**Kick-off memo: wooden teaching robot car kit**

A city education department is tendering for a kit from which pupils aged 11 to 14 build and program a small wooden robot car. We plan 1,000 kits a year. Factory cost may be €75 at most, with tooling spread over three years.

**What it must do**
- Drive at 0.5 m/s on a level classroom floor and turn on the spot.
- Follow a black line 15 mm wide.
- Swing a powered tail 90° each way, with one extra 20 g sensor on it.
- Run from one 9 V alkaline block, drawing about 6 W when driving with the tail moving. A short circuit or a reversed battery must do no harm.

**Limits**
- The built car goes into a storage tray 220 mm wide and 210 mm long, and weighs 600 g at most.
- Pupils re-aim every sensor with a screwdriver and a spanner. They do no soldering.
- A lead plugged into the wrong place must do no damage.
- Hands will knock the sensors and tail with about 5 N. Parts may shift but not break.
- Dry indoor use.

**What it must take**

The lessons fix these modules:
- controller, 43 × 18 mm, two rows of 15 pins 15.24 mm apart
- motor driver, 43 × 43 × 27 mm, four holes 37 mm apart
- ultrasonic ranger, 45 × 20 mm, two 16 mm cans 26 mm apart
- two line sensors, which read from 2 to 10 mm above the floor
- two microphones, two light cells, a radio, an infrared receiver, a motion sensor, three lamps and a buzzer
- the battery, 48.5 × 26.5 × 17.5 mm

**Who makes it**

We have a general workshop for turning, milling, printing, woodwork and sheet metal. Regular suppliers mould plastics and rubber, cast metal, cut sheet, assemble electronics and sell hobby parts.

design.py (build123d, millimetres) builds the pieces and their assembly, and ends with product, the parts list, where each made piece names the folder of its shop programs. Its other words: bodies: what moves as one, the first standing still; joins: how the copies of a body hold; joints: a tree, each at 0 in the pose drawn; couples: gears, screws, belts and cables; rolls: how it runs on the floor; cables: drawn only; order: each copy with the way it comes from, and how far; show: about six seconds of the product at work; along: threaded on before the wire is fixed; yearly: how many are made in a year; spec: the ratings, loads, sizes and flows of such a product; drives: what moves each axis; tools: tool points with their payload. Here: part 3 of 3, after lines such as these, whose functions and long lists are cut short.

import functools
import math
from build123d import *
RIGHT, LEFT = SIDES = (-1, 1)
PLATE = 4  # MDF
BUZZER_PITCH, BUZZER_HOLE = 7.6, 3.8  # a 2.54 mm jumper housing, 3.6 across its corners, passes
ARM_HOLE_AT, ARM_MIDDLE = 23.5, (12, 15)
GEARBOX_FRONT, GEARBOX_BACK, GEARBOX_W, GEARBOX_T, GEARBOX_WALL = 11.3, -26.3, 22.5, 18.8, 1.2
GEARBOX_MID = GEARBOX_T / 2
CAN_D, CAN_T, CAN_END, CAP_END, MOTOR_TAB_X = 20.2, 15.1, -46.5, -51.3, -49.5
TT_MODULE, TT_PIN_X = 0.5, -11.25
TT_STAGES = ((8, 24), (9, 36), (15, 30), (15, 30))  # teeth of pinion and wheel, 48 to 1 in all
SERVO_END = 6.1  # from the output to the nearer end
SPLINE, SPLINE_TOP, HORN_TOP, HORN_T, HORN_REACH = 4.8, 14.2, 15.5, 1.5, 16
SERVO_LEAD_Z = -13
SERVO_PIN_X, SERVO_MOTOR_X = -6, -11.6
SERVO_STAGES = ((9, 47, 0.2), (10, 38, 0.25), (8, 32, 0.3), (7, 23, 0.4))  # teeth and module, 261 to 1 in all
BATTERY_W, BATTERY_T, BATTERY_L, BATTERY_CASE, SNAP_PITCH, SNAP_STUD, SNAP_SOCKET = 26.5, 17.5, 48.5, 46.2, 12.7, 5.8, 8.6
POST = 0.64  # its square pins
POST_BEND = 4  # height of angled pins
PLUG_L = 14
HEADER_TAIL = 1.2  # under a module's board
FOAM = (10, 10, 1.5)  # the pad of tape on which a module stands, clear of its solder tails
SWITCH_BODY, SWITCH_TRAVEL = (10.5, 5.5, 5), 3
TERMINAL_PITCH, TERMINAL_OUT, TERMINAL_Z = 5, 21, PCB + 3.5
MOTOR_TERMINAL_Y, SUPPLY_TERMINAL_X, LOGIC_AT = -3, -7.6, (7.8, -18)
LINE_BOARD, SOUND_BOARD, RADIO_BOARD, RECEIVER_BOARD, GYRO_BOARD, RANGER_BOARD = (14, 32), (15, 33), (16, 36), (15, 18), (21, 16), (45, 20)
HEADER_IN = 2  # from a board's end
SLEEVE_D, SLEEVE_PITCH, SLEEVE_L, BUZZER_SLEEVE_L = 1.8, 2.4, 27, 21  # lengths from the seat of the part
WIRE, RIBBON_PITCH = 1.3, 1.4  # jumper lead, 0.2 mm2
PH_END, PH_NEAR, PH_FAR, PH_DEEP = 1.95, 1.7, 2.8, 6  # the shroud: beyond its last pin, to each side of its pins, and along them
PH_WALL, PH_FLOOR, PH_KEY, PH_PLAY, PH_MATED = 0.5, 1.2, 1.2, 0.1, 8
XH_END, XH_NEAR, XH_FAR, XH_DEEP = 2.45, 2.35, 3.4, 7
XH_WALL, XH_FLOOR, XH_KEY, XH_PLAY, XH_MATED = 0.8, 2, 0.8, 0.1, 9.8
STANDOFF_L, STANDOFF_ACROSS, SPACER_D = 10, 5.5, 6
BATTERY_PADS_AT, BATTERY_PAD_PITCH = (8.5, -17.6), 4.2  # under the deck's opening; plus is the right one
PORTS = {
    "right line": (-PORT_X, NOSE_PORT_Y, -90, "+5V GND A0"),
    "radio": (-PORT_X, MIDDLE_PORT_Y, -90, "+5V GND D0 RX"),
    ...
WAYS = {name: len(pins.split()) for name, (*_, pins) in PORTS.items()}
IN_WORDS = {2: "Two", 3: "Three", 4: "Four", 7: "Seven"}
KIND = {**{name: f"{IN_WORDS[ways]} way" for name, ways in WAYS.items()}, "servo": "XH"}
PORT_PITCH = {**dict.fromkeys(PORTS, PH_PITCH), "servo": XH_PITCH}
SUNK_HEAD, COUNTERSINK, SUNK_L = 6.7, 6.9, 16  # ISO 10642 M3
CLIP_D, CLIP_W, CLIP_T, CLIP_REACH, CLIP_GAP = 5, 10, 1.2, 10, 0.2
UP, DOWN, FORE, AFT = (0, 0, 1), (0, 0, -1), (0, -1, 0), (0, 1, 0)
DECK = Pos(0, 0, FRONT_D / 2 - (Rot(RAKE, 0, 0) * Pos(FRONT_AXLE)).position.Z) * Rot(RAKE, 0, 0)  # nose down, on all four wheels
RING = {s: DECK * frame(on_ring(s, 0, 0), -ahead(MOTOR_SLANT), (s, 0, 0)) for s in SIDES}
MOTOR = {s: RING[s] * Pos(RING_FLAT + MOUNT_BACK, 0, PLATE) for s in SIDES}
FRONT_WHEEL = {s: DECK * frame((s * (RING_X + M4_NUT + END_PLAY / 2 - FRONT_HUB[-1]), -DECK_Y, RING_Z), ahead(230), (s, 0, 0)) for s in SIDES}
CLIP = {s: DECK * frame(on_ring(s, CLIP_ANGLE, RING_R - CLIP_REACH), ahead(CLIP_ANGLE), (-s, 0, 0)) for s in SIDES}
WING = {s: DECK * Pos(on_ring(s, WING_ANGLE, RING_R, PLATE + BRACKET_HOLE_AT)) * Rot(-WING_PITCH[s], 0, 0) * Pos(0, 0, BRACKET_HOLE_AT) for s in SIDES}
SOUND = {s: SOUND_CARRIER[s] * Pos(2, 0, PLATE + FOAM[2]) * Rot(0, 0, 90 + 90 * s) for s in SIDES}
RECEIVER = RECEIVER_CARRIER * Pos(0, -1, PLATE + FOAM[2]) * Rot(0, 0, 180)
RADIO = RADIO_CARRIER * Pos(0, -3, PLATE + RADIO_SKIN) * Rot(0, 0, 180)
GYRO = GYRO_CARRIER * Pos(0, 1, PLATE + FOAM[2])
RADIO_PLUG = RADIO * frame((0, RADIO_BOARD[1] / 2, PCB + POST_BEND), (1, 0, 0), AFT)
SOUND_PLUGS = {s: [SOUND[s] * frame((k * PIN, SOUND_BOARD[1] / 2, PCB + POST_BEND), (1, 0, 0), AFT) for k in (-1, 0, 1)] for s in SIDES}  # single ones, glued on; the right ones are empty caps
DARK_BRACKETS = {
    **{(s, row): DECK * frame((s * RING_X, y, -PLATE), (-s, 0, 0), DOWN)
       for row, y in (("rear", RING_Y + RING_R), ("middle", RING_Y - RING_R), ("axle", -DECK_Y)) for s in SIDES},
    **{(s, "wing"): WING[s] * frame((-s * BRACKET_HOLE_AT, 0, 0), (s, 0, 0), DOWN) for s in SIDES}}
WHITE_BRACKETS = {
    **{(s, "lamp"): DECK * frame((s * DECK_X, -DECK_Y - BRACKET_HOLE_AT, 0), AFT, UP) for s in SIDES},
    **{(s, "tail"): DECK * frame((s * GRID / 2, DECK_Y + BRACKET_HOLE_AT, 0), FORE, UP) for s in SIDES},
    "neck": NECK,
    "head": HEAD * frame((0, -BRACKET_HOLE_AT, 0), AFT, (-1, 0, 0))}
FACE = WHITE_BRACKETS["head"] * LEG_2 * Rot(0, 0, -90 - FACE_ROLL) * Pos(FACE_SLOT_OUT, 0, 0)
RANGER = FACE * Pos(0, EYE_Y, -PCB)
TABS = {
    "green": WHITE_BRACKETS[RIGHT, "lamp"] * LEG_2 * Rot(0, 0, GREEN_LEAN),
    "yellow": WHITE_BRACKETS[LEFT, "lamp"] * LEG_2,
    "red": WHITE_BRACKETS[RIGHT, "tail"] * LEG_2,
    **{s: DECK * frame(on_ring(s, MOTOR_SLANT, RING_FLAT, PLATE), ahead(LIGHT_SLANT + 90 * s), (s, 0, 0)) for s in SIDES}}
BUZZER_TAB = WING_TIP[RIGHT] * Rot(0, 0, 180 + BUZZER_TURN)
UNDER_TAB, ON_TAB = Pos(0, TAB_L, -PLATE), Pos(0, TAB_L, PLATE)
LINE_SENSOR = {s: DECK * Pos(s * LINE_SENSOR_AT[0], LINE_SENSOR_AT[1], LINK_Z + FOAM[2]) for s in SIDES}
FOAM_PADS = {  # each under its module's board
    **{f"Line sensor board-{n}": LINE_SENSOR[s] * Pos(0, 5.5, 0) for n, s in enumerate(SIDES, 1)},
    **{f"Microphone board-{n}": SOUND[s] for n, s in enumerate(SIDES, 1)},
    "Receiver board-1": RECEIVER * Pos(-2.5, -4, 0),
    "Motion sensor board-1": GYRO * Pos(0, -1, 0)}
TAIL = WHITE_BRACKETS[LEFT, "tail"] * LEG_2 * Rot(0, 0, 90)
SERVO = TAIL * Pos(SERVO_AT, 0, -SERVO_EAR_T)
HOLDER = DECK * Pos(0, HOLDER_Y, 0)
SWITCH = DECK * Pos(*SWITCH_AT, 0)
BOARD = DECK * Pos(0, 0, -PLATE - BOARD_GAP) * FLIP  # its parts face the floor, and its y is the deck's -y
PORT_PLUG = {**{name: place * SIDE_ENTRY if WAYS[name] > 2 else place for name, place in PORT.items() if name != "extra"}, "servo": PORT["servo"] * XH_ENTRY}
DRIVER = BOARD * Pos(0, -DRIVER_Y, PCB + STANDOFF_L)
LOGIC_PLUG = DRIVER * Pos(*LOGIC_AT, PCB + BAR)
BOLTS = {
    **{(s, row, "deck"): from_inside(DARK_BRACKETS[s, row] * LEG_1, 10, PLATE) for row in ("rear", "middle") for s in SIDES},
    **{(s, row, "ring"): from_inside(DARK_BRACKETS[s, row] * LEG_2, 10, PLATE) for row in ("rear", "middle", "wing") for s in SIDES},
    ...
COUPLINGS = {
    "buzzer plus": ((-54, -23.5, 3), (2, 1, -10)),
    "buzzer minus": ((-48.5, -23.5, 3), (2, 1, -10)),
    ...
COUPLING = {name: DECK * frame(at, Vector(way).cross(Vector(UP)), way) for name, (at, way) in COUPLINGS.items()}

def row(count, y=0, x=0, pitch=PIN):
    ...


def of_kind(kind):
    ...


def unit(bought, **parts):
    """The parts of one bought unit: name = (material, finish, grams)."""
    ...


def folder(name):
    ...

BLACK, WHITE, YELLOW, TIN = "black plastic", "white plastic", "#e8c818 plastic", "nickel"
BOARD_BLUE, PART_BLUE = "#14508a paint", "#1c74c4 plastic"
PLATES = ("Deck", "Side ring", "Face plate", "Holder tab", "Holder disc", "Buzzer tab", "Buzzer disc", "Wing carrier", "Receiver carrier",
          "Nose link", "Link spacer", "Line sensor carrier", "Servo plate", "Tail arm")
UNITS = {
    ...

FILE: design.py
    "servo": unit("hobby servo micro 9 g with plastic gearbox 1:261 and potentiometer, 5 V, 0.177 N m",
                  Servo_case=("abs", "#16288c plastic", 2.8), Servo_pin_and_screws=("steel", "steel", 0.1), Servo_motor=("steel", "steel", 2.4),
                  Servo_potentiometer=("pa6", "green plastic", 0.7), Servo_board=("FR4", "green paint", 0.4), Servo_rotor=("steel", "brass", 1.1),
                  Servo_first_gear=("pom", WHITE, 0.15), Servo_second_gear=("pom", WHITE, 0.15), Servo_third_gear=("pom", WHITE, 0.2),
                  Servo_output=("pom", WHITE, 0.4), Servo_horn=("pom", WHITE, 0.4)),
    "battery": unit("9 V block battery 6LR61, alkaline in a steel jacket, 0.55 Ah", Battery=("steel case with cells", "#dcc018 paint", 46)),
    "holder": unit("9 V battery holder with snap contacts, 54.5 x 29.5",
                   Battery_holder=("abs", BLACK, 5.5), Battery_holder_tongue=("abs", BLACK, 0.4), Battery_holder_contacts=("brass", TIN, 1)),
    "switch": unit("slide switch SPDT, panel type 19.5 x 5.5, 3 mm travel, with board pins, 30 V 2 A", Switch_body=("steel", "blackened steel", 1.1), Switch_lever=("pom", BLACK, 0.1)),
    "controller": unit("Arduino Nano controller board, ATmega328P, 5 V, or 7-12 V at VIN",
                       Controller_board=("FR4", BOARD_BLUE, 2.8), Controller_chips=("epoxy", BLACK, 1.4), Controller_metal=("brass", TIN, 2)),
    "socket": unit("female pin header with spring contacts for a board, 1x15, 2.54 mm pitch, 3 A", Socket_strip=("pbt", BLACK, 0.8), Socket_tails=("phosphor bronze", "gold", 0.3)),
    "driver": unit("L298N dual H-bridge motor driver module, 5-35 V, 2 A, with 5 V regulator",
                   Driver_board=("FR4", "#b81c1c paint", 6), Driver_heat_sink=("aluminium", "black paint", 9), Driver_chips=("epoxy", BLACK, 5),
                   Driver_terminals=("pa6", PART_BLUE, 5), Driver_metal=("aluminium", "aluminium", 1)),
    "ranger": unit("HC-SR04 ultrasonic ranger module, 5 V", Ranger_board=("FR4", BOARD_BLUE, 3), Ranger_metal=("aluminium", "aluminium", 4.5), Ranger_chips=("epoxy", BLACK, 1)),
    "line sensor": unit("TCRT5000 line sensor module, 5 V", Line_sensor_board=("FR4", BOARD_BLUE, 1.4), Line_sensor_trimmer=("pbt", PART_BLUE, 0.4),
                        Line_sensor_chips=("epoxy", BLACK, 0.6), Line_sensor_metal=("brass", TIN, 0.3)),
    "microphone": unit("microphone sound sensor module, 5 V", Microphone_board=("FR4", BOARD_BLUE, 1.5), Microphone_trimmer=("pbt", PART_BLUE, 0.4),
                       Microphone_chips=("epoxy", BLACK, 0.2), Microphone_metal=("aluminium", "aluminium", 0.9)),
    "radio": unit("HC-06 Bluetooth radio module, 5 V", Radio_board=("FR4", "#3c8cb4 paint", 1.8), Radio_card=("FR4", "#2c9c6c paint", 0.6),
                  Radio_chips=("epoxy", BLACK, 0.3), Radio_metal=("brass", TIN, 0.3), Radio_sleeve=("pvc", "clear", 0.4)),

    "receiver": unit("infrared receiver module, 38 kHz, 5 V", Receiver_board=("FR4", "#6c7478 paint", 0.9), Receiver_chips=("epoxy", BLACK, 0.1), Receiver_metal=("steel", TIN, 0.6)),
    "motion sensor": unit("MPU-6050 motion sensor module, 5 V", Motion_sensor_board=("FR4", BOARD_BLUE, 1.1), Motion_sensor_chips=("epoxy", BLACK, 0.3), Motion_sensor_metal=("brass", TIN, 0.06)),
    "green": unit("green LED 5 mm on sleeved leads with 330 ohm resistor", Green_LED=("epoxy", "#30c080 plastic", 0.3), Green_sleeves=("polyolefin", BLACK, 0.3)),
    "yellow": unit("yellow LED 5 mm on sleeved leads with 330 ohm resistor", Yellow_LED=("epoxy", "#dcd860 plastic", 0.3), Yellow_sleeves=("polyolefin", BLACK, 0.3)),
    "red": unit("red LED 5 mm on sleeved leads with 330 ohm resistor", Red_LED=("epoxy", "#d82018 plastic", 0.3), Red_sleeves=("polyolefin", BLACK, 0.3)),
    "light": unit("photoresistor 5 mm on sleeved leads", Photoresistor=("ceramic", "#d87868 paint", 0.2), Photoresistor_sleeves=("polyolefin", BLACK, 0.3)),
    "buzzer": unit("buzzer 12 x 9, 5 V 25 mA, on sleeved leads", Buzzer=("abs", BLACK, 1.8))}
PIECES = {
    **{name: {"folder": folder(name), "material": "MDF", "finish": "MDF"} for name in PLATES},
    "Dark bracket": {"folder": "bracket", "material": "PP", "finish": "#3c2a2c plastic"},
    "White bracket": {"folder": "bracket", "material": "PP", "finish": WHITE},
    "Front wheel": {"folder": "front_wheel", "material": "PP", "finish": BLACK},
    "Deck board": {"folder": "deck_board", "material": "FR4", "finish": "green plastic"},
    **{name: piece for parts in UNITS.values() for name, piece in parts.items()},
    **{f"{word} way keyed socket": {"bought": f"JST PH socket for a board, {ways} ways, {'side' if ways > 2 else 'top'} entry, 2 mm pitch, 2 A",
                                    "material": "tinned brass pins in a nylon shroud", "finish": WHITE, "grams": round(0.07 * ways, 2)} for ways, word in IN_WORDS.items()},
    **{f"{word} way keyed plug": {"bought": f"JST PH plug, {ways} ways, 2 mm pitch, 2 A, crimped on its leads",
                                  "material": "pa6", "finish": WHITE, "grams": round(0.07 * ways, 2)} for ways, word in IN_WORDS.items()},
    **unit("JST XH socket for a board, 3 ways, side entry, 2.5 mm pitch, 3 A", XH_keyed_socket=("tinned brass pins in a nylon shroud", WHITE, 0.4)),
    **unit("JST XH plug, 3 ways, 2.5 mm pitch, 3 A, crimped on its leads", XH_keyed_plug=("pa6", WHITE, 0.3)),
    **unit("jumper plug 1x4, 2.54 mm, crimped on its leads", Four_way_plug=("pa6", BLACK, 0.5)),
    **unit("jumper plug 1x1, 2.54 mm, crimped on its lead, or empty as a cap", Single_plug=("pa6", BLACK, 0.13)),
    **unit("jumper lead coupling, one pole, crimped on its lead", Lead_coupling=("pa6", BLACK, 0.15)),
    **unit("nylon P-clip 5 mm, 10 wide, M4, natural", Cable_clip=("pa6", "#e4e4e0 plastic", 0.6)),
    **unit("double-sided foam tape pad, 10 x 10 x 1.5", Foam_pad=("foam", "grey foam", 0.03)),
    **unit("round spacer M3 x 3, bore 3.2, outside 6, nylon", Board_spacer=("pa6", "natural white nylon", 0.07)),
    "Driver standoff": {"bought": "hexagon standoff M3 x 10, female-female, 5.5 across flats, brass", "material": "brass", "finish": "brass", "grams": 1.76,
                        "threads": [{"male": False, "d": 3, "pitch": 0.5, "from": [0, 0, z], "to": [0, 0, STANDOFF_L / 2]} for z in (0, STANDOFF_L)]},
    "Driver screw": {"bought": "ISO7045 M3x6", "finish": "zinc steel"},
    "Board screw": {"bought": f"ISO10642 M3x{SUNK_L}", "finish": "zinc steel"},
    **{f"Screw M4x{length}": {"bought": f"ISO7045 M4x{length}", "finish": "zinc steel"} for length in (10, 20, 30)},
    "Screw M4x15": {"bought": "pan head machine screw, cross recess, M4 x 15, zinc plated", "material": "steel", "finish": "zinc steel", "grams": 2.1,
                    "threads": [{"male": True, "d": 4, "pitch": 0.7, "from": [0, 0, 0], "to": [0, 0, -15]}]},
    "Screw M3x25": {"bought": "ISO7045 M3x25", "finish": "zinc steel"},
    "Nut M4": {"bought": "ISO4032 M4", "finish": "zinc steel"},
    "Lock nut M4": {"bought": "ISO10511 M4", "finish": "zinc steel"},
    "Nut M3": {"bought": "ISO4032 M3", "finish": "zinc steel"},
    "Horn screw": {"bought": "ISO7045 M2x8", "finish": "zinc steel"},
    "Horn nut": {"bought": "ISO4032 M2", "finish": "zinc steel"}}
for springy in ("Motor strap", "Battery holder tongue", "Cable clip"):
    PIECES[springy]["flexible"] = True

NUMBER = {RIGHT: 1, LEFT: 2}
SIDE = {RIGHT: "right", LEFT: "left"}


def spot(place, *at):
    return (place * Pos(*at)).position


def heading(place, local=UP):
    return (spot(place, *local) - place.position).normalized()


def listed(vector):
    return [round(v, 4) for v in vector]


def parts_of(name, number=1):
    return [f"{piece}-{number}" for piece in UNITS[name]]


def nth(piece, places, key):
    return f"{piece}-{list(places).index(key) + 1}"


def keyed(half, name):
    """The plug or the socket of one of the deck board's ports."""
    return nth(f"{KIND[name]} keyed {half}", of_kind(KIND[name]), name)


def numbered(piece, first, last):
    return [f"{piece}-{n}" for n in range(first, last + 1)]


# ---- axes
def hinge(name, place, axis=UP, **more):
    return {"name": name, "type": "hinge", "on": "chassis", "moves": name, "at": listed(place.position), "axis": listed(heading(place, axis)), **more}


BODIES = {"chassis": [], "tail": ["Servo output-1", "Servo horn-1", "Tail arm-1", "Horn screw-1", "Horn screw-2", "Horn nut-1", "Horn nut-2"], "switch": ["Switch lever-1"]}
JOINTS = [hinge("tail", SERVO, range=[-90, 90]), {**hinge("switch", SWITCH, (1, 0, 0), range=[0, SWITCH_TRAVEL], holds_by=["Switch lever-1", "Switch body-1"]), "type": "slide"}]
COUPLES = []


def gear_train(joint, output, stages):
    """From the output back to the rotor: each stage's body, its copy, its place, its axis, and its turns for one of the stage before."""
    ratio, before = 1, output
    for name, copy, place, axis, step in stages:
        BODIES[name] = [copy]
        JOINTS.append(hinge(name, place, axis))
        COUPLES.append({"follows": name, "drive": joint, "ratio": step, "between": [copy, before], "unit": True})
        joint, before = name, copy


for s in SIDES:
    n, side, on_pin = NUMBER[s], SIDE[s], MOTOR[s] * Pos(TT_PIN_X, 0, 0)
    steps = [-wheel / pinion for pinion, wheel in TT_STAGES]
    BODIES[f"{side} rear wheel"] = [f"Output shaft-{n}", *parts_of("wheel", n)]
    BODIES[f"{side} front wheel"] = [f"Front wheel-{n}"]
    JOINTS += [hinge(f"{side} rear wheel", MOTOR[s], (0, 0, s)), hinge(f"{side} front wheel", FRONT_WHEEL[s], (0, 0, s))]
    gear_train(f"{side} rear wheel", f"Output shaft-{n}", [
        (f"{side} third gear", f"Third gear-{n}", on_pin, (0, 0, s), steps[3]),
        (f"{side} idler gear", f"Idler gear-{n}", MOTOR[s], (0, 0, s), steps[2]),
        (f"{side} crown gear", f"Crown gear-{n}", on_pin, (0, 0, s), steps[1]),
        (f"{side} rotor", f"Motor rotor-{n}", MOTOR[s] * Pos(GEARBOX_BACK, 0, GEARBOX_MID), (s, 0, 0), steps[0])])
steps = [-wheel / pinion for pinion, wheel, _ in SERVO_STAGES]
gear_train("tail", "Servo output-1", [  # the potentiometer turns with the output alone
    ("servo third gear", "Servo third gear-1", SERVO * Pos(SERVO_PIN_X, 0, 0), UP, steps[3]),
    ("servo second gear", "Servo second gear-1", SERVO, UP, steps[2]),
    ("servo first gear", "Servo first gear-1", SERVO * Pos(SERVO_PIN_X, 0, 0), UP, steps[1]),
    ("servo rotor", "Servo rotor-1", SERVO * Pos(SERVO_MOTOR_X, 0, 0), UP, steps[0])])

# ---- joins
CARRIED = dict(zip(FOAM_PADS, ("Line sensor carrier-1", "Line sensor carrier-2", "Wing carrier-1", "Wing carrier-2", "Receiver carrier-1", "Wing carrier-4")))
JOINS = [[a, b, "glue"] for a, b in [
    *[(f"Holder disc-{n}", f"Holder tab-{n}") for n in range(1, len(TABS) + 1)],
    *[(f"{colour.title()} LED-1", nth("Holder tab", TABS, colour)) for colour in ("green", "yellow", "red")],
    *[(f"Photoresistor-{NUMBER[s]}", nth("Holder tab", TABS, s)) for s in SIDES],
    *[(nth("Foam pad", FOAM_PADS, module), piece) for module, plate in CARRIED.items() for piece in (module, plate)],
    ("Buzzer disc-1", "Buzzer tab-1"), ("Buzzer-1", "Buzzer tab-1"), ("Radio sleeve-1", "Wing carrier-3"), ("Ranger board-1", "Face plate-1"), ("Servo case-1", "Servo plate-1")]]
JOINS += [[part, "Deck board-1", "solder"] for part in ("Socket tails-1", "Socket tails-2", "Switch body-1", *[keyed("socket", name) for name in PORTS])]
# All of these go on and off by hand: the wheels grip the shafts' flats, plugs and sockets have spring contacts, and the battery has snap studs.
# Only the plugs on the driver's and the microphones' headers stay on, as a drop of glue locks them.
JOINS += [[a, b, "press"] for a, b in [
    *[(f"Rear rim-{n}", f"Output shaft-{n}") for n in (1, 2)],
    *[("Controller metal-1", f"Socket strip-{n}") for n in (1, 2)],
    *[(keyed("plug", name), keyed("socket", name)) for name in PORT_PLUG],
    *[(single, f"Microphone metal-{n}") for n in (1, 2) for single in numbered("Single plug", 3 * n - 2, 3 * n)],
    ("Four way plug-1", "Driver metal-1"), ("Four way plug-2", "Radio metal-1"), ("Battery-1", "Battery holder contacts-1")]]


# ---- order of assembly
def put(names, place, local=UP, travel=25):
    return {"put": [names] if isinstance(names, str) else names, "from": listed(heading(place, local)), "travel": travel}


def first(*names):
    return {"put": list(names)}


def bolt(*key):
    key = key if len(key) > 1 else key[0]
    place, length, grip = BOLTS[key]
    screw = nth(f"Screw M4x{length}", [k for k in BOLTS if BOLTS[k][1] == length], key)
    return [put(screw, place, UP, length + 1), put(nth("Nut M4", BOLTS, key), place, DOWN, length - grip + 1)]


def dark_bracket(*key):
    return nth("Dark bracket", DARK_BRACKETS, key)


def white_bracket(*key):
    return nth("White bracket", WHITE_BRACKETS, key if len(key) > 1 else key[0])


def group(name, *steps):
    return {"group": name, "steps": list(steps)}


def in_holder(name, key, parts):
    return group(name, first(nth("Holder tab", TABS, key)), put(nth("Holder disc", TABS, key), TABS[key], DOWN), put(parts, TABS[key], UP, SLEEVE_L + 2))


def on_carrier(name, module, parts, place, *more):
    return group(name, first(CARRIED[module]), put(nth("Foam pad", FOAM_PADS, module), place), put(parts, place), *more)


# The deck is built as one unit at the factory; the switch and the holder's two leads are soldered to its board last.
ORDER = [group("deck board", first("Deck board-1"), *[put(parts_of("socket", n), DECK) for n in (1, 2)], put([keyed("socket", name) for name in PORTS], BOARD),
               put(numbered("Driver standoff", 1, 4), BOARD), put(numbered("Driver screw", 1, 4), DECK)),
         first("Deck-1"), put(parts_of("holder"), DECK), put(numbered("Board screw", 1, 5), DECK), put(numbered("Board spacer", 1, 5), BOARD),
         put("@deck board", BOARD), put(numbered("Nut M3", 5, 9), BOARD), put(parts_of("switch"), DECK),
         put(parts_of("driver"), BOARD), put(numbered("Driver screw", 5, 8), BOARD), put("Four way plug-1", LOGIC_PLUG), put(parts_of("controller"), DECK)]
for s in SIDES:  # drives: a ring gets its brackets on the bench, where the inner screw heads are free, and is then bolted to the deck from below
    n, side = NUMBER[s], SIDE[s]
    ORDER += [in_holder(f"{side} light", s, parts_of("light", n)),
              group(f"{side} drive", first(f"Side ring-{n}"), put(f"@{side} light", RING[s]), *bolt(s, "light"), put(parts_of("motor", n), MOTOR[s]),
                    put([f"Screw M3x25-{2 * n - k}" for k in (1, 0)], MOTOR[s], UP, 27), put([f"Nut M3-{2 * n - k}" for k in (1, 0)], MOTOR[s], DOWN),
                    put(dark_bracket(s, "wing"), RING[s]), *bolt(s, "wing", "ring"),
                    *[step for at in ("rear", "middle") for step in (put(dark_bracket(s, at), RING[s], DOWN), *bolt(s, at, "ring"))]),
              put(f"@{side} drive", RING[s], UP, 40), *bolt(s, "rear", "deck"), *bolt(s, "middle", "deck"),
              put(parts_of("wheel", n), MOTOR[s])]
ORDER += [group("head", first("Face plate-1"), put(parts_of("ranger"), FACE, DOWN), put(white_bracket("head"), FACE, DOWN), *bolt("face")),
          put(white_bracket("neck"), DECK), *bolt("neck"), put("@head", DECK, UP, 40), *bolt("head")]
for s in SIDES:  # front corners
    n, side = NUMBER[s], SIDE[s]
    ORDER += [group(f"{side} axle", first(dark_bracket(s, "axle")), *bolt(s, "axle"), put(f"Front wheel-{n}", FRONT_WHEEL[s]), put(f"Lock nut M4-{n}", FRONT_WHEEL[s])),
              put(white_bracket(s, "lamp"), DECK, (s, 0, 0)), put(f"@{side} axle", DECK, DOWN, 45), put(f"Link spacer-{n}", DECK, DOWN), put(f"Nose link-{n}", DECK, DOWN), *bolt(s, "corner"),
              on_carrier(f"{side} line sensor", f"Line sensor board-{n}", parts_of("line sensor", n), DECK),
              put(f"@{side} line sensor", DECK, DOWN), *bolt(s, "shoe")]
for s, colour in ((RIGHT, "green"), (LEFT, "yellow")):  # front lamps
    ORDER += [in_holder(f"{colour} lamp", colour, parts_of(colour)), put(f"@{colour} lamp", TABS[colour]), *bolt(s, "lamp")]
# The red lamp's tab and the servo plate get their brackets on the bench too, as the battery holder stands before those screws.
# Lamp and servo go in afterwards, as they stand over the nuts.
ORDER += [group("red lamp's holder", first(nth("Holder tab", TABS, "red")), put(nth("Holder disc", TABS, "red"), TABS["red"], DOWN),
                put(white_bracket(RIGHT, "tail"), TABS["red"], DOWN), *bolt(RIGHT, "tail")),
          put("@red lamp's holder", DECK), *bolt(RIGHT, "tail", "deck"),
          group("tail", first("Servo plate-1"), put(white_bracket(LEFT, "tail"), TAIL, DOWN), *bolt(LEFT, "tail")),
          put("@tail", DECK), *bolt(LEFT, "tail", "deck"),
          put(parts_of("red"), TABS["red"], UP, SLEEVE_L + 2), put([part for part in parts_of("servo") if part != "Servo horn-1"], SERVO, DOWN),
          group("arm", first("Tail arm-1"), put("Servo horn-1", SERVO, DOWN), put(["Horn screw-1", "Horn screw-2"], SERVO, DOWN), put(["Horn nut-1", "Horn nut-2"], SERVO)),
          put("@arm", SERVO)]
for s in SIDES:  # wings
    ORDER += [on_carrier(f"{SIDE[s]} microphone", f"Microphone board-{NUMBER[s]}", parts_of("microphone", NUMBER[s]), WING[s],
                         *[put(f"Single plug-{n}", place, UP, 8) for n, place in enumerate(SOUND_PLUGS[s], 3 * NUMBER[s] - 2)]),
              put(f"@{SIDE[s]} microphone", WING[s])]
ORDER += [*bolt(RIGHT, "wing"),
          group("buzzer", first("Buzzer tab-1"), put("Buzzer disc-1", BUZZER_TAB, DOWN), put("Buzzer-1", BUZZER_TAB)), put("@buzzer", BUZZER_TAB), *bolt(RIGHT, "wing tip"),
          on_carrier("motion sensor", "Motion sensor board-1", parts_of("motion sensor"), GYRO), put("@motion sensor", GYRO), *bolt(LEFT, "wing"),
          on_carrier("receiver", "Receiver board-1", parts_of("receiver"), RECEIVER), put("@receiver", RECEIVER), *bolt(LEFT, "wing tip"),
          group("radio", first("Wing carrier-3"), put(parts_of("radio"), RADIO)), put("@radio", RADIO), *bolt("radio"),
          *[put(keyed("plug", name), place, UP, XH_DEEP if KIND[name] == "XH" else PH_DEEP) for name, place in PORT_PLUG.items()],
          put("Four way plug-2", RADIO_PLUG),
          # The couplings come crimped on their leads, and pass the holders' and the deck's holes one after the other; here they are put alone
          *[put(nth("Lead coupling", COUPLINGS, name), DECK, {"buzzer": FORE, "red": DOWN}.get(name.split()[0], UP), 6) for name in COUPLINGS],
          # The clips are closed round the leads.
          *[step for s in SIDES for step in (put(f"Cable clip-{NUMBER[s]}", CLIP[s], UP, 10), *bolt(s, "clip"))],
          # The battery is tilted in, snaps first, and its foot pressed down past the tongue
          {"put": parts_of("battery"), "path": [listed(heading(DECK, AFT) * 2), listed(heading(DECK) * 20)]}]

# ---- leads
CABLES = []


def end(place, at, way, straight=6):
    """Where a lead ends, and how far it runs straight from there."""
    return [spot(place, *at), spot(place, *at) + heading(place, way) * straight]


def lead(colour, corners):
    """A lead along straights, with its corners rounded."""
    ways = [(b - a).normalized() for a, b in zip(corners, corners[1:])]
    spans = [(b - a).length for a, b in zip(corners, corners[1:])]
    need = [0, *[math.tan(math.radians(a.get_angle(b)) / 2) + 0.01 for a, b in zip(ways, ways[1:])], 0]
    through = [(corners[0], ways[0])]
    for k in range(1, len(corners) - 1):
        reach = need[k] * min(spans[k - 1] / (need[k - 1] + need[k]), spans[k] / (need[k] + need[k + 1]), 40)
        through += [(corners[k] - ways[k - 1] * reach, ways[k - 1]), (corners[k] + ways[k] * reach, ways[k])]
    through.append((corners[-1], ways[-1]))
    kept = [point for point, after in zip(through, through[1:]) if (after[0] - point[0]).length > 0.5 or point is through[0]] + through[-1:]
    kept = [point for k, point in enumerate(kept) if k != 1 or (point[0] - kept[0][0]).length > 0.5]
    CABLES.append({"d": WIRE, "finish": f"{colour} plastic", "through": [["chassis", listed(at), listed(way)] for at, way in kept]})


def ribbon(colours, starts, way, ends, bundled=False):
    """Leads side by side along a way on the deck, twisted evenly from their first row to their last; bundled, four lie two by two."""
    colours = colours.split()
    spine = [*[(a + b) / 2 for a, b in zip(starts[0], starts[-1])], *[spot(DECK, *point) for point in way], *[(a + b) / 2 for a, b in zip(ends[0], ends[-1])][::-1]]
    ways = [(b - a).normalized() for a, b in zip(spine, spine[1:])]
    across = [ways[0].cross(starts[-1][0] - starts[0][0]).cross(ways[0]).normalized()]
    for a, b in zip(ways, ways[1:]):
        across.append(across[-1] - (a + b) * across[-1].dot(b) / (1 + a.dot(b)))
    last_row = ends[-1][0] - ends[0][0]
    twist = math.atan2(ways[-1].cross(across[-1]).dot(last_row), across[-1].dot(last_row))
    for k, colour in enumerate(colours):
        u, v = (k // 2 - 0.5, k % 2 - 0.5) if bundled else (k - (len(colours) - 1) / 2, 0)
        corners = []
        for n in range(1, len(way) + 1):
            a, b = ways[n:n + 2]
            aside = (across[n] * u + a.cross(across[n]) * v).rotate(Axis((0, 0, 0), a), math.degrees(twist) * n / (len(way) + 1)) * RIBBON_PITCH
            corners.append(spine[n + 1] + aside - a * aside.dot(b) / (1 + a.dot(b)))
        lead(colour, [*starts[k], *corners, *ends[k][::-1]])


def single(colour, start, way, finish, coupling=None):
    """One lead; "coupling" in its way stands for the run through its coupling."""
    corners = []
    for point in way:
        corners += [spot(COUPLING[coupling], 0, 0, z) for z in (-5, 0, PLUG_L / 2, PLUG_L, PLUG_L + 5)] if point == "coupling" else [spot(DECK, *point)]
    lead(colour, [*start, *corners, *finish[::-1]])


def port(name, straight=6):
    """The ways of a keyed plug on the deck board, from pin 1."""
    top = XH_MATED if KIND[name] == "XH" else PH_MATED
    return [end(PORT_PLUG[name], (x, y, top), UP, straight) for x, y in row(WAYS[name], pitch=PORT_PITCH[name])]


def from_sleeves(key, straight=6):
    return [end(TABS[key] * ON_TAB, (x, y, -SLEEVE_L), DOWN, straight) for x, y in row(2, pitch=SLEEVE_PITCH)]


def from_plug(place, count, straight=6):
    return [end(place, (x, y, PLUG_L), UP, straight) for x, y in row(count)]


def from_tails(place, count, board, way, straight=6):
    """Leads that are soldered to a header's tails, under a module's board."""
    return [end(place, (x, y, -FOAM[2] / 2), way, straight) for x, y in row(count, board[1] / 2 - HEADER_IN)]


def terminal(turn, along, straight=7):
    """A screw terminal of the driver: on the side that this turn brings to the rear, so far along it."""
    return end(DRIVER * Pos(*((0, MOTOR_TERMINAL_Y) if turn else (SUPPLY_TERMINAL_X, 0))) * Rot(0, 0, turn), (along, 1.5 - TERMINAL_OUT, TERMINAL_Z), FORE, straight)


def through_clip(s):
    return [tuple(spot(DECK.inverse() * CLIP[s], 0, y * s, CLIP_T + CLIP_D / 2)) for y in (-14, -CLIP_W / 2, CLIP_W / 2, 10)]


# supply: the holder's lugs to the board's pads, and the board to the driver
lugs = [end(HOLDER, (x, y - 0.8, 2), FORE, straight) for (x, y), straight in zip(row(2, -0.8, pitch=SNAP_PITCH), (5, 4))]
pads = [end(BOARD, (x, -y, 0), DOWN, straight) for (x, y), straight in zip(row(2, BATTERY_PADS_AT[1], BATTERY_PADS_AT[0], BATTERY_PAD_PITCH), (5, 12))]
single("red", lugs[1], [], pads[0])
single("black", lugs[0], [(1, -21, 4)], pads[1])
for colour, way, (x, _) in zip(("red", "black", "orange"), port("driver"), row(3, pitch=TERMINAL_PITCH)):
    single(colour, way, [], terminal(0, x, 12.5))

# drives
ribbon("purple blue green grey", port("driver", 9)[3:], [(2, 58, -27), (6, 52, -45)], from_plug(LOGIC_PLUG, 4))
tabs = {s: [end(MOTOR[s], (MOTOR_TAB_X, k * s * (CAN_D / 2 + 2), GEARBOX_MID), (0, k * s, 0), 5.5) for k in (1, -1)] for s in SIDES}
single("white", tabs[RIGHT][0], [(-44, 35, -5), (-33, 30, -18)], terminal(-90, TERMINAL_PITCH / 2))
single("black", tabs[RIGHT][1], [(-44, 5, -22.5), (-33, 16, -23)], terminal(-90, -TERMINAL_PITCH / 2))
single("white", tabs[LEFT][0], [(47, 34, -6), (35, 30, -17)], terminal(90, -TERMINAL_PITCH / 2))
single("black", tabs[LEFT][1], [(45, 5, -23), (34, 16, -23)], terminal(90, TERMINAL_PITCH / 2))
servo = [end(SERVO, (SERVO_END - 1, y, SERVO_LEAD_Z), (1, 0, 0), 9 - y) for y, _ in row(3, pitch=WIRE)]
ribbon("brown red orange", servo, [(20, 57, 58), (29, 56, 20), (23, 65, 3), (22, 75, 6), (27, 78, 19), (44, 71, 14), (47, 68, -10), (26, 63, -19), (14, 59, -18)],
       [port("servo", straight)[pin] for pin, straight in ((1, 9), (0, 6), (2, 6))])

# Lamps. Each pair ends in one keyed plug.
green, yellow, red = [from_sleeves(colour) for colour in ("green", "yellow", "red")]
single("green", green[0], [(-39, -26, 28), "coupling", (-42, 14, 0), (-38, 7, -13), (-30, -6, -25), (-14, -24, -26)], port("green")[1], "green plus")
single("blue", green[1], [(-35, -25, 29), "coupling", (-40, 12, 1), (-38, 7, -10), (-28, -7, -17), (-13, -27, -24)], port("green")[0], "green minus")
single("black", yellow[0], [(26, -26, 32), "coupling", (27, 13, 10), (34, 8, -12), (27, -5, -18), (13, -26, -24)], port("yellow")[1], "yellow plus")
single("black", yellow[1], [(28, -25, 33), "coupling", (31, 13, 10), (31, 10, -16), (21, -5, -25), (11, -23, -25)], port("yellow")[0], "yellow minus")
single("white", red[0], [(-19, 35, 19), (-30, 32.5, 5), (-30, 31, -9), "coupling", (-16, -13, -27), (-1, -12, -25)], port("red")[1], "red plus")
single("black", red[1], [(-21, 35, 19), (-32.5, 35, 8), (-33, 29, -9), "coupling", (-18, -14, -25), (-4, -12, -24)], port("red")[0], "red minus")
buzzer = [end(BUZZER_TAB * ON_TAB, (x, y, -BUZZER_SLEEVE_L), DOWN) for x, y in row(2, pitch=BUZZER_PITCH)]
single("yellow", buzzer[1], [(-60, -23, 22), "coupling", (-42, -22, -25), (-29, -18, -25)], port("buzzer")[1], "buzzer plus")
single("orange", buzzer[0], [(-52, -24, 23), "coupling", (-40, -20, -21), (-30, -16, -25)], port("buzzer")[0], "buzzer minus")
light = {s: from_sleeves(s, 8) for s in SIDES}
single("white", light[RIGHT][0], ["coupling", (-31, 30.5, 7), (-32, 32, -14), (-22, 12, -22), (-15, 0, -25)], port("right light")[1], "right light plus")
single("black", light[RIGHT][1], ["coupling", (-37, 29, 9), (-42, 25, -11), (-27, 8, -22), (-15, -4, -25)], port("right light")[0], "right light minus")
single("red", light[LEFT][0], ["coupling", (37, 29, 6), (41, 11, -5), (26, -5, -24)], port("left light")[1], "left light plus")
single("brown", light[LEFT][1], ["coupling", (38, 27, 8), (43, 12, -11), (26, -3, -24)], port("left light")[0], "left light minus")

# Sensors and radio. Where a header takes no plugged lead, the leads are soldered to its pins behind the board
ribbon("white black brown red", from_plug(RADIO_PLUG, 4), [(12, 21, 39), (-18, -3, 23), (-37, -11, 19), (-41, -28, 3), (-45, -33, -8)], port("radio", 8)[::-1])
ribbon("yellow brown red", [end(place, (0, 0, PLUG_L), UP) for place in SOUND_PLUGS[LEFT]], [(28, 21, 24), (30.5, 29, 11), (33, 35, -21), (38, 23, -21)], port("left sound", 8)[::-1])
ribbon("green blue purple", [end(SOUND[RIGHT], (x, y, -HEADER_TAIL), DOWN) for x, y in row(3, SOUND_BOARD[1] / 2 - HEADER_IN)],
       [(-41, 18, 20), (-43, 31, -8), (-49, 21, -37), *through_clip(RIGHT), (-40, -11, -23), (-39, -16, -20)], port("right sound", 8)[::-1])
# The receiver's header (KY-022) runs signal, supply, ground from its -x end
ribbon("grey red brown", from_tails(RECEIVER, 3, RECEIVER_BOARD, (1, -1, 0), 14),
       [(54, -2.5, 49.5), (51, 0, 42), (42, 13, 17), (44, 18, -3), (47, 24, -27), (49, 23, -41), *through_clip(LEFT), (40, -9, -23), (38, -14, -19)],
       [port("receiver", straight)[pin] for pin, straight in ((2, 12), (0, 12), (1, 8))])
# The motion sensor's header (GY-521) runs VCC, GND, SCL, SDA from its +x end, by the regulator; XDA, XCL, AD0 and INT stay free
ribbon("red brown yellow orange", from_tails(GYRO, 8, GYRO_BOARD, AFT, 10)[::-1][:4], [(44, 44, 21), (42, 37, 6), (41, 33, -1)], port("gyro", 12))
# The ranger's header (HC-SR04) points up, so it runs VCC, Trig, Echo, GND from the car's left
ranger = [end(RANGER, (x, y, -POST_BEND - POST / 2), DOWN, 7) for x, y in row(4, RANGER_BOARD[1] / 2 - HEADER_IN)][::-1]
ribbon("red yellow green black", ranger, [(8, -43, 27), (22, -39, 14), (42, -31, 5)], [port("ranger", straight)[pin] for pin, straight in ((0, 15), (2, 15), (3, 15), (1, 12))])
line = {s: [from_tails(LINE_SENSOR[s], 4, LINE_BOARD, AFT, 9)[pin] for pin in (0, 1, 3)] for s in SIDES}  # supply, ground, analogue output
ribbon("red black grey", line[RIGHT], [(-24, -44, -24), (-35, -41, -26)], port("right line", 8))
ribbon("red black grey", line[LEFT], [(20, -43, -25), (35, -39, -26)], port("left line", 8))

product = {
    "name": "Wooden teaching robot car kit",
    "yearly": 1000,
    "pieces": PIECES,
    "bodies": BODIES,
    "joins": JOINS,
    "joints": JOINTS,
    "couples": COUPLES,
    # Peak is each motor's own stall torque: the wheels' at 6 V and 1 A, the servo's at 5 V and 0.7 A. The makers give no lasting torque, so about a third is taken.
    # The servo's supply gives its peak. A 9 V block does not give the wheels': 0.06 N m on one, 0.05 on both; the tyres spin at about 0.035.
    "drives": [*[{"joint": f"{SIDE[s]} rear wheel", "by": [f"Motor can-{NUMBER[s]}", f"Motor rotor-{NUMBER[s]}"], "rated": 0.03, "peak": 0.078, "speed": 1200} for s in SIDES],
               {"joint": "tail", "by": ["Servo motor-1", "Servo rotor-1"], "rated": 0.06, "peak": 0.177, "speed": 500}],
    "tools": [{"on": "Tail arm-1", "at": listed(spot(SERVO, ARM_HOLE_AT, 0, HORN_TOP + PLATE)), "payload_kg": 0.02}],  # one more sensor on its carrier, an estimate
    "rolls": {"along": [0, -1, 0], "wheels": [[f"{SIDE[s]} {axle} wheel", f"{piece}-{NUMBER[s]}"] for axle, piece in (("rear", "Tyre"), ("front", "Front wheel")) for s in SIDES]},
    "order": ORDER,
    "show": [{"move": {"switch": SWITCH_TRAVEL}, "seconds": 0.5}, {"light": True, "seconds": 0.3}, {"move": {"roll": 160, "tail": 90}, "seconds": 1.8},
             {"move": {"tail": -90}, "seconds": 1.2}, {"move": {"roll": 0, "tail": 0}, "seconds": 2}],
    "spec": {"grams": 500, "volts": 9, "watts": 6},
    # +9V: alkaline block (a zinc-carbon one fits, but sags too far) -> 1.25 A resettable fuse -> slide switch, which cuts everything -> reverse guard, 220 uF;
    #   1.9 ohm in all, of which 1.7 in the block. It feeds only the motor bridges and the deck board's step-down converter.
    #   Driving 0.55 A at 8 V, with the tail 0.75 A; both wheels at rated torque 1.15 A at 6.8 V; both held 1.55 A at 6 V; the tail held as well 2 A at 5.2 V.
    #   The fuse clears shorts on this rail (4.7 A); the current of a held wheel is limited by the block. The bridges' plug carries 1.35 A at most, of its 2 A.
    # +5V3: the step-down converter, 3 A, 220 uF -> servo (0.25 A moving, 0.7 A held, on the only XH plug) and the +5V rail: 0.92 A at most.
    # +5V: from +5V3 through a 0.75 A resettable fuse and a diode, 220 uF, 0.22 A -> the controller's 5 V pin, all modules, and the driver's logic,
    #   whose regulator jumper is off. This fuse clears a short on the modules' solder joints.
    #   A step-up chip holds it at 4.8 V while the block sags, down to 3 V; a part-used block (8 V, 2.7 ohm) with all three motors held still gives 3.9 V.
    # Left and right motor: the L298N's two bridges, 2 A each, which drop 2 V; a black and a white lead; pulsed from D3, D5, D6 and D11.
    # Each other lead runs to the socket of its name in PORTS, which gives its pins. The lamps' resistors lie in their sleeves
    "cables": CABLES,
}
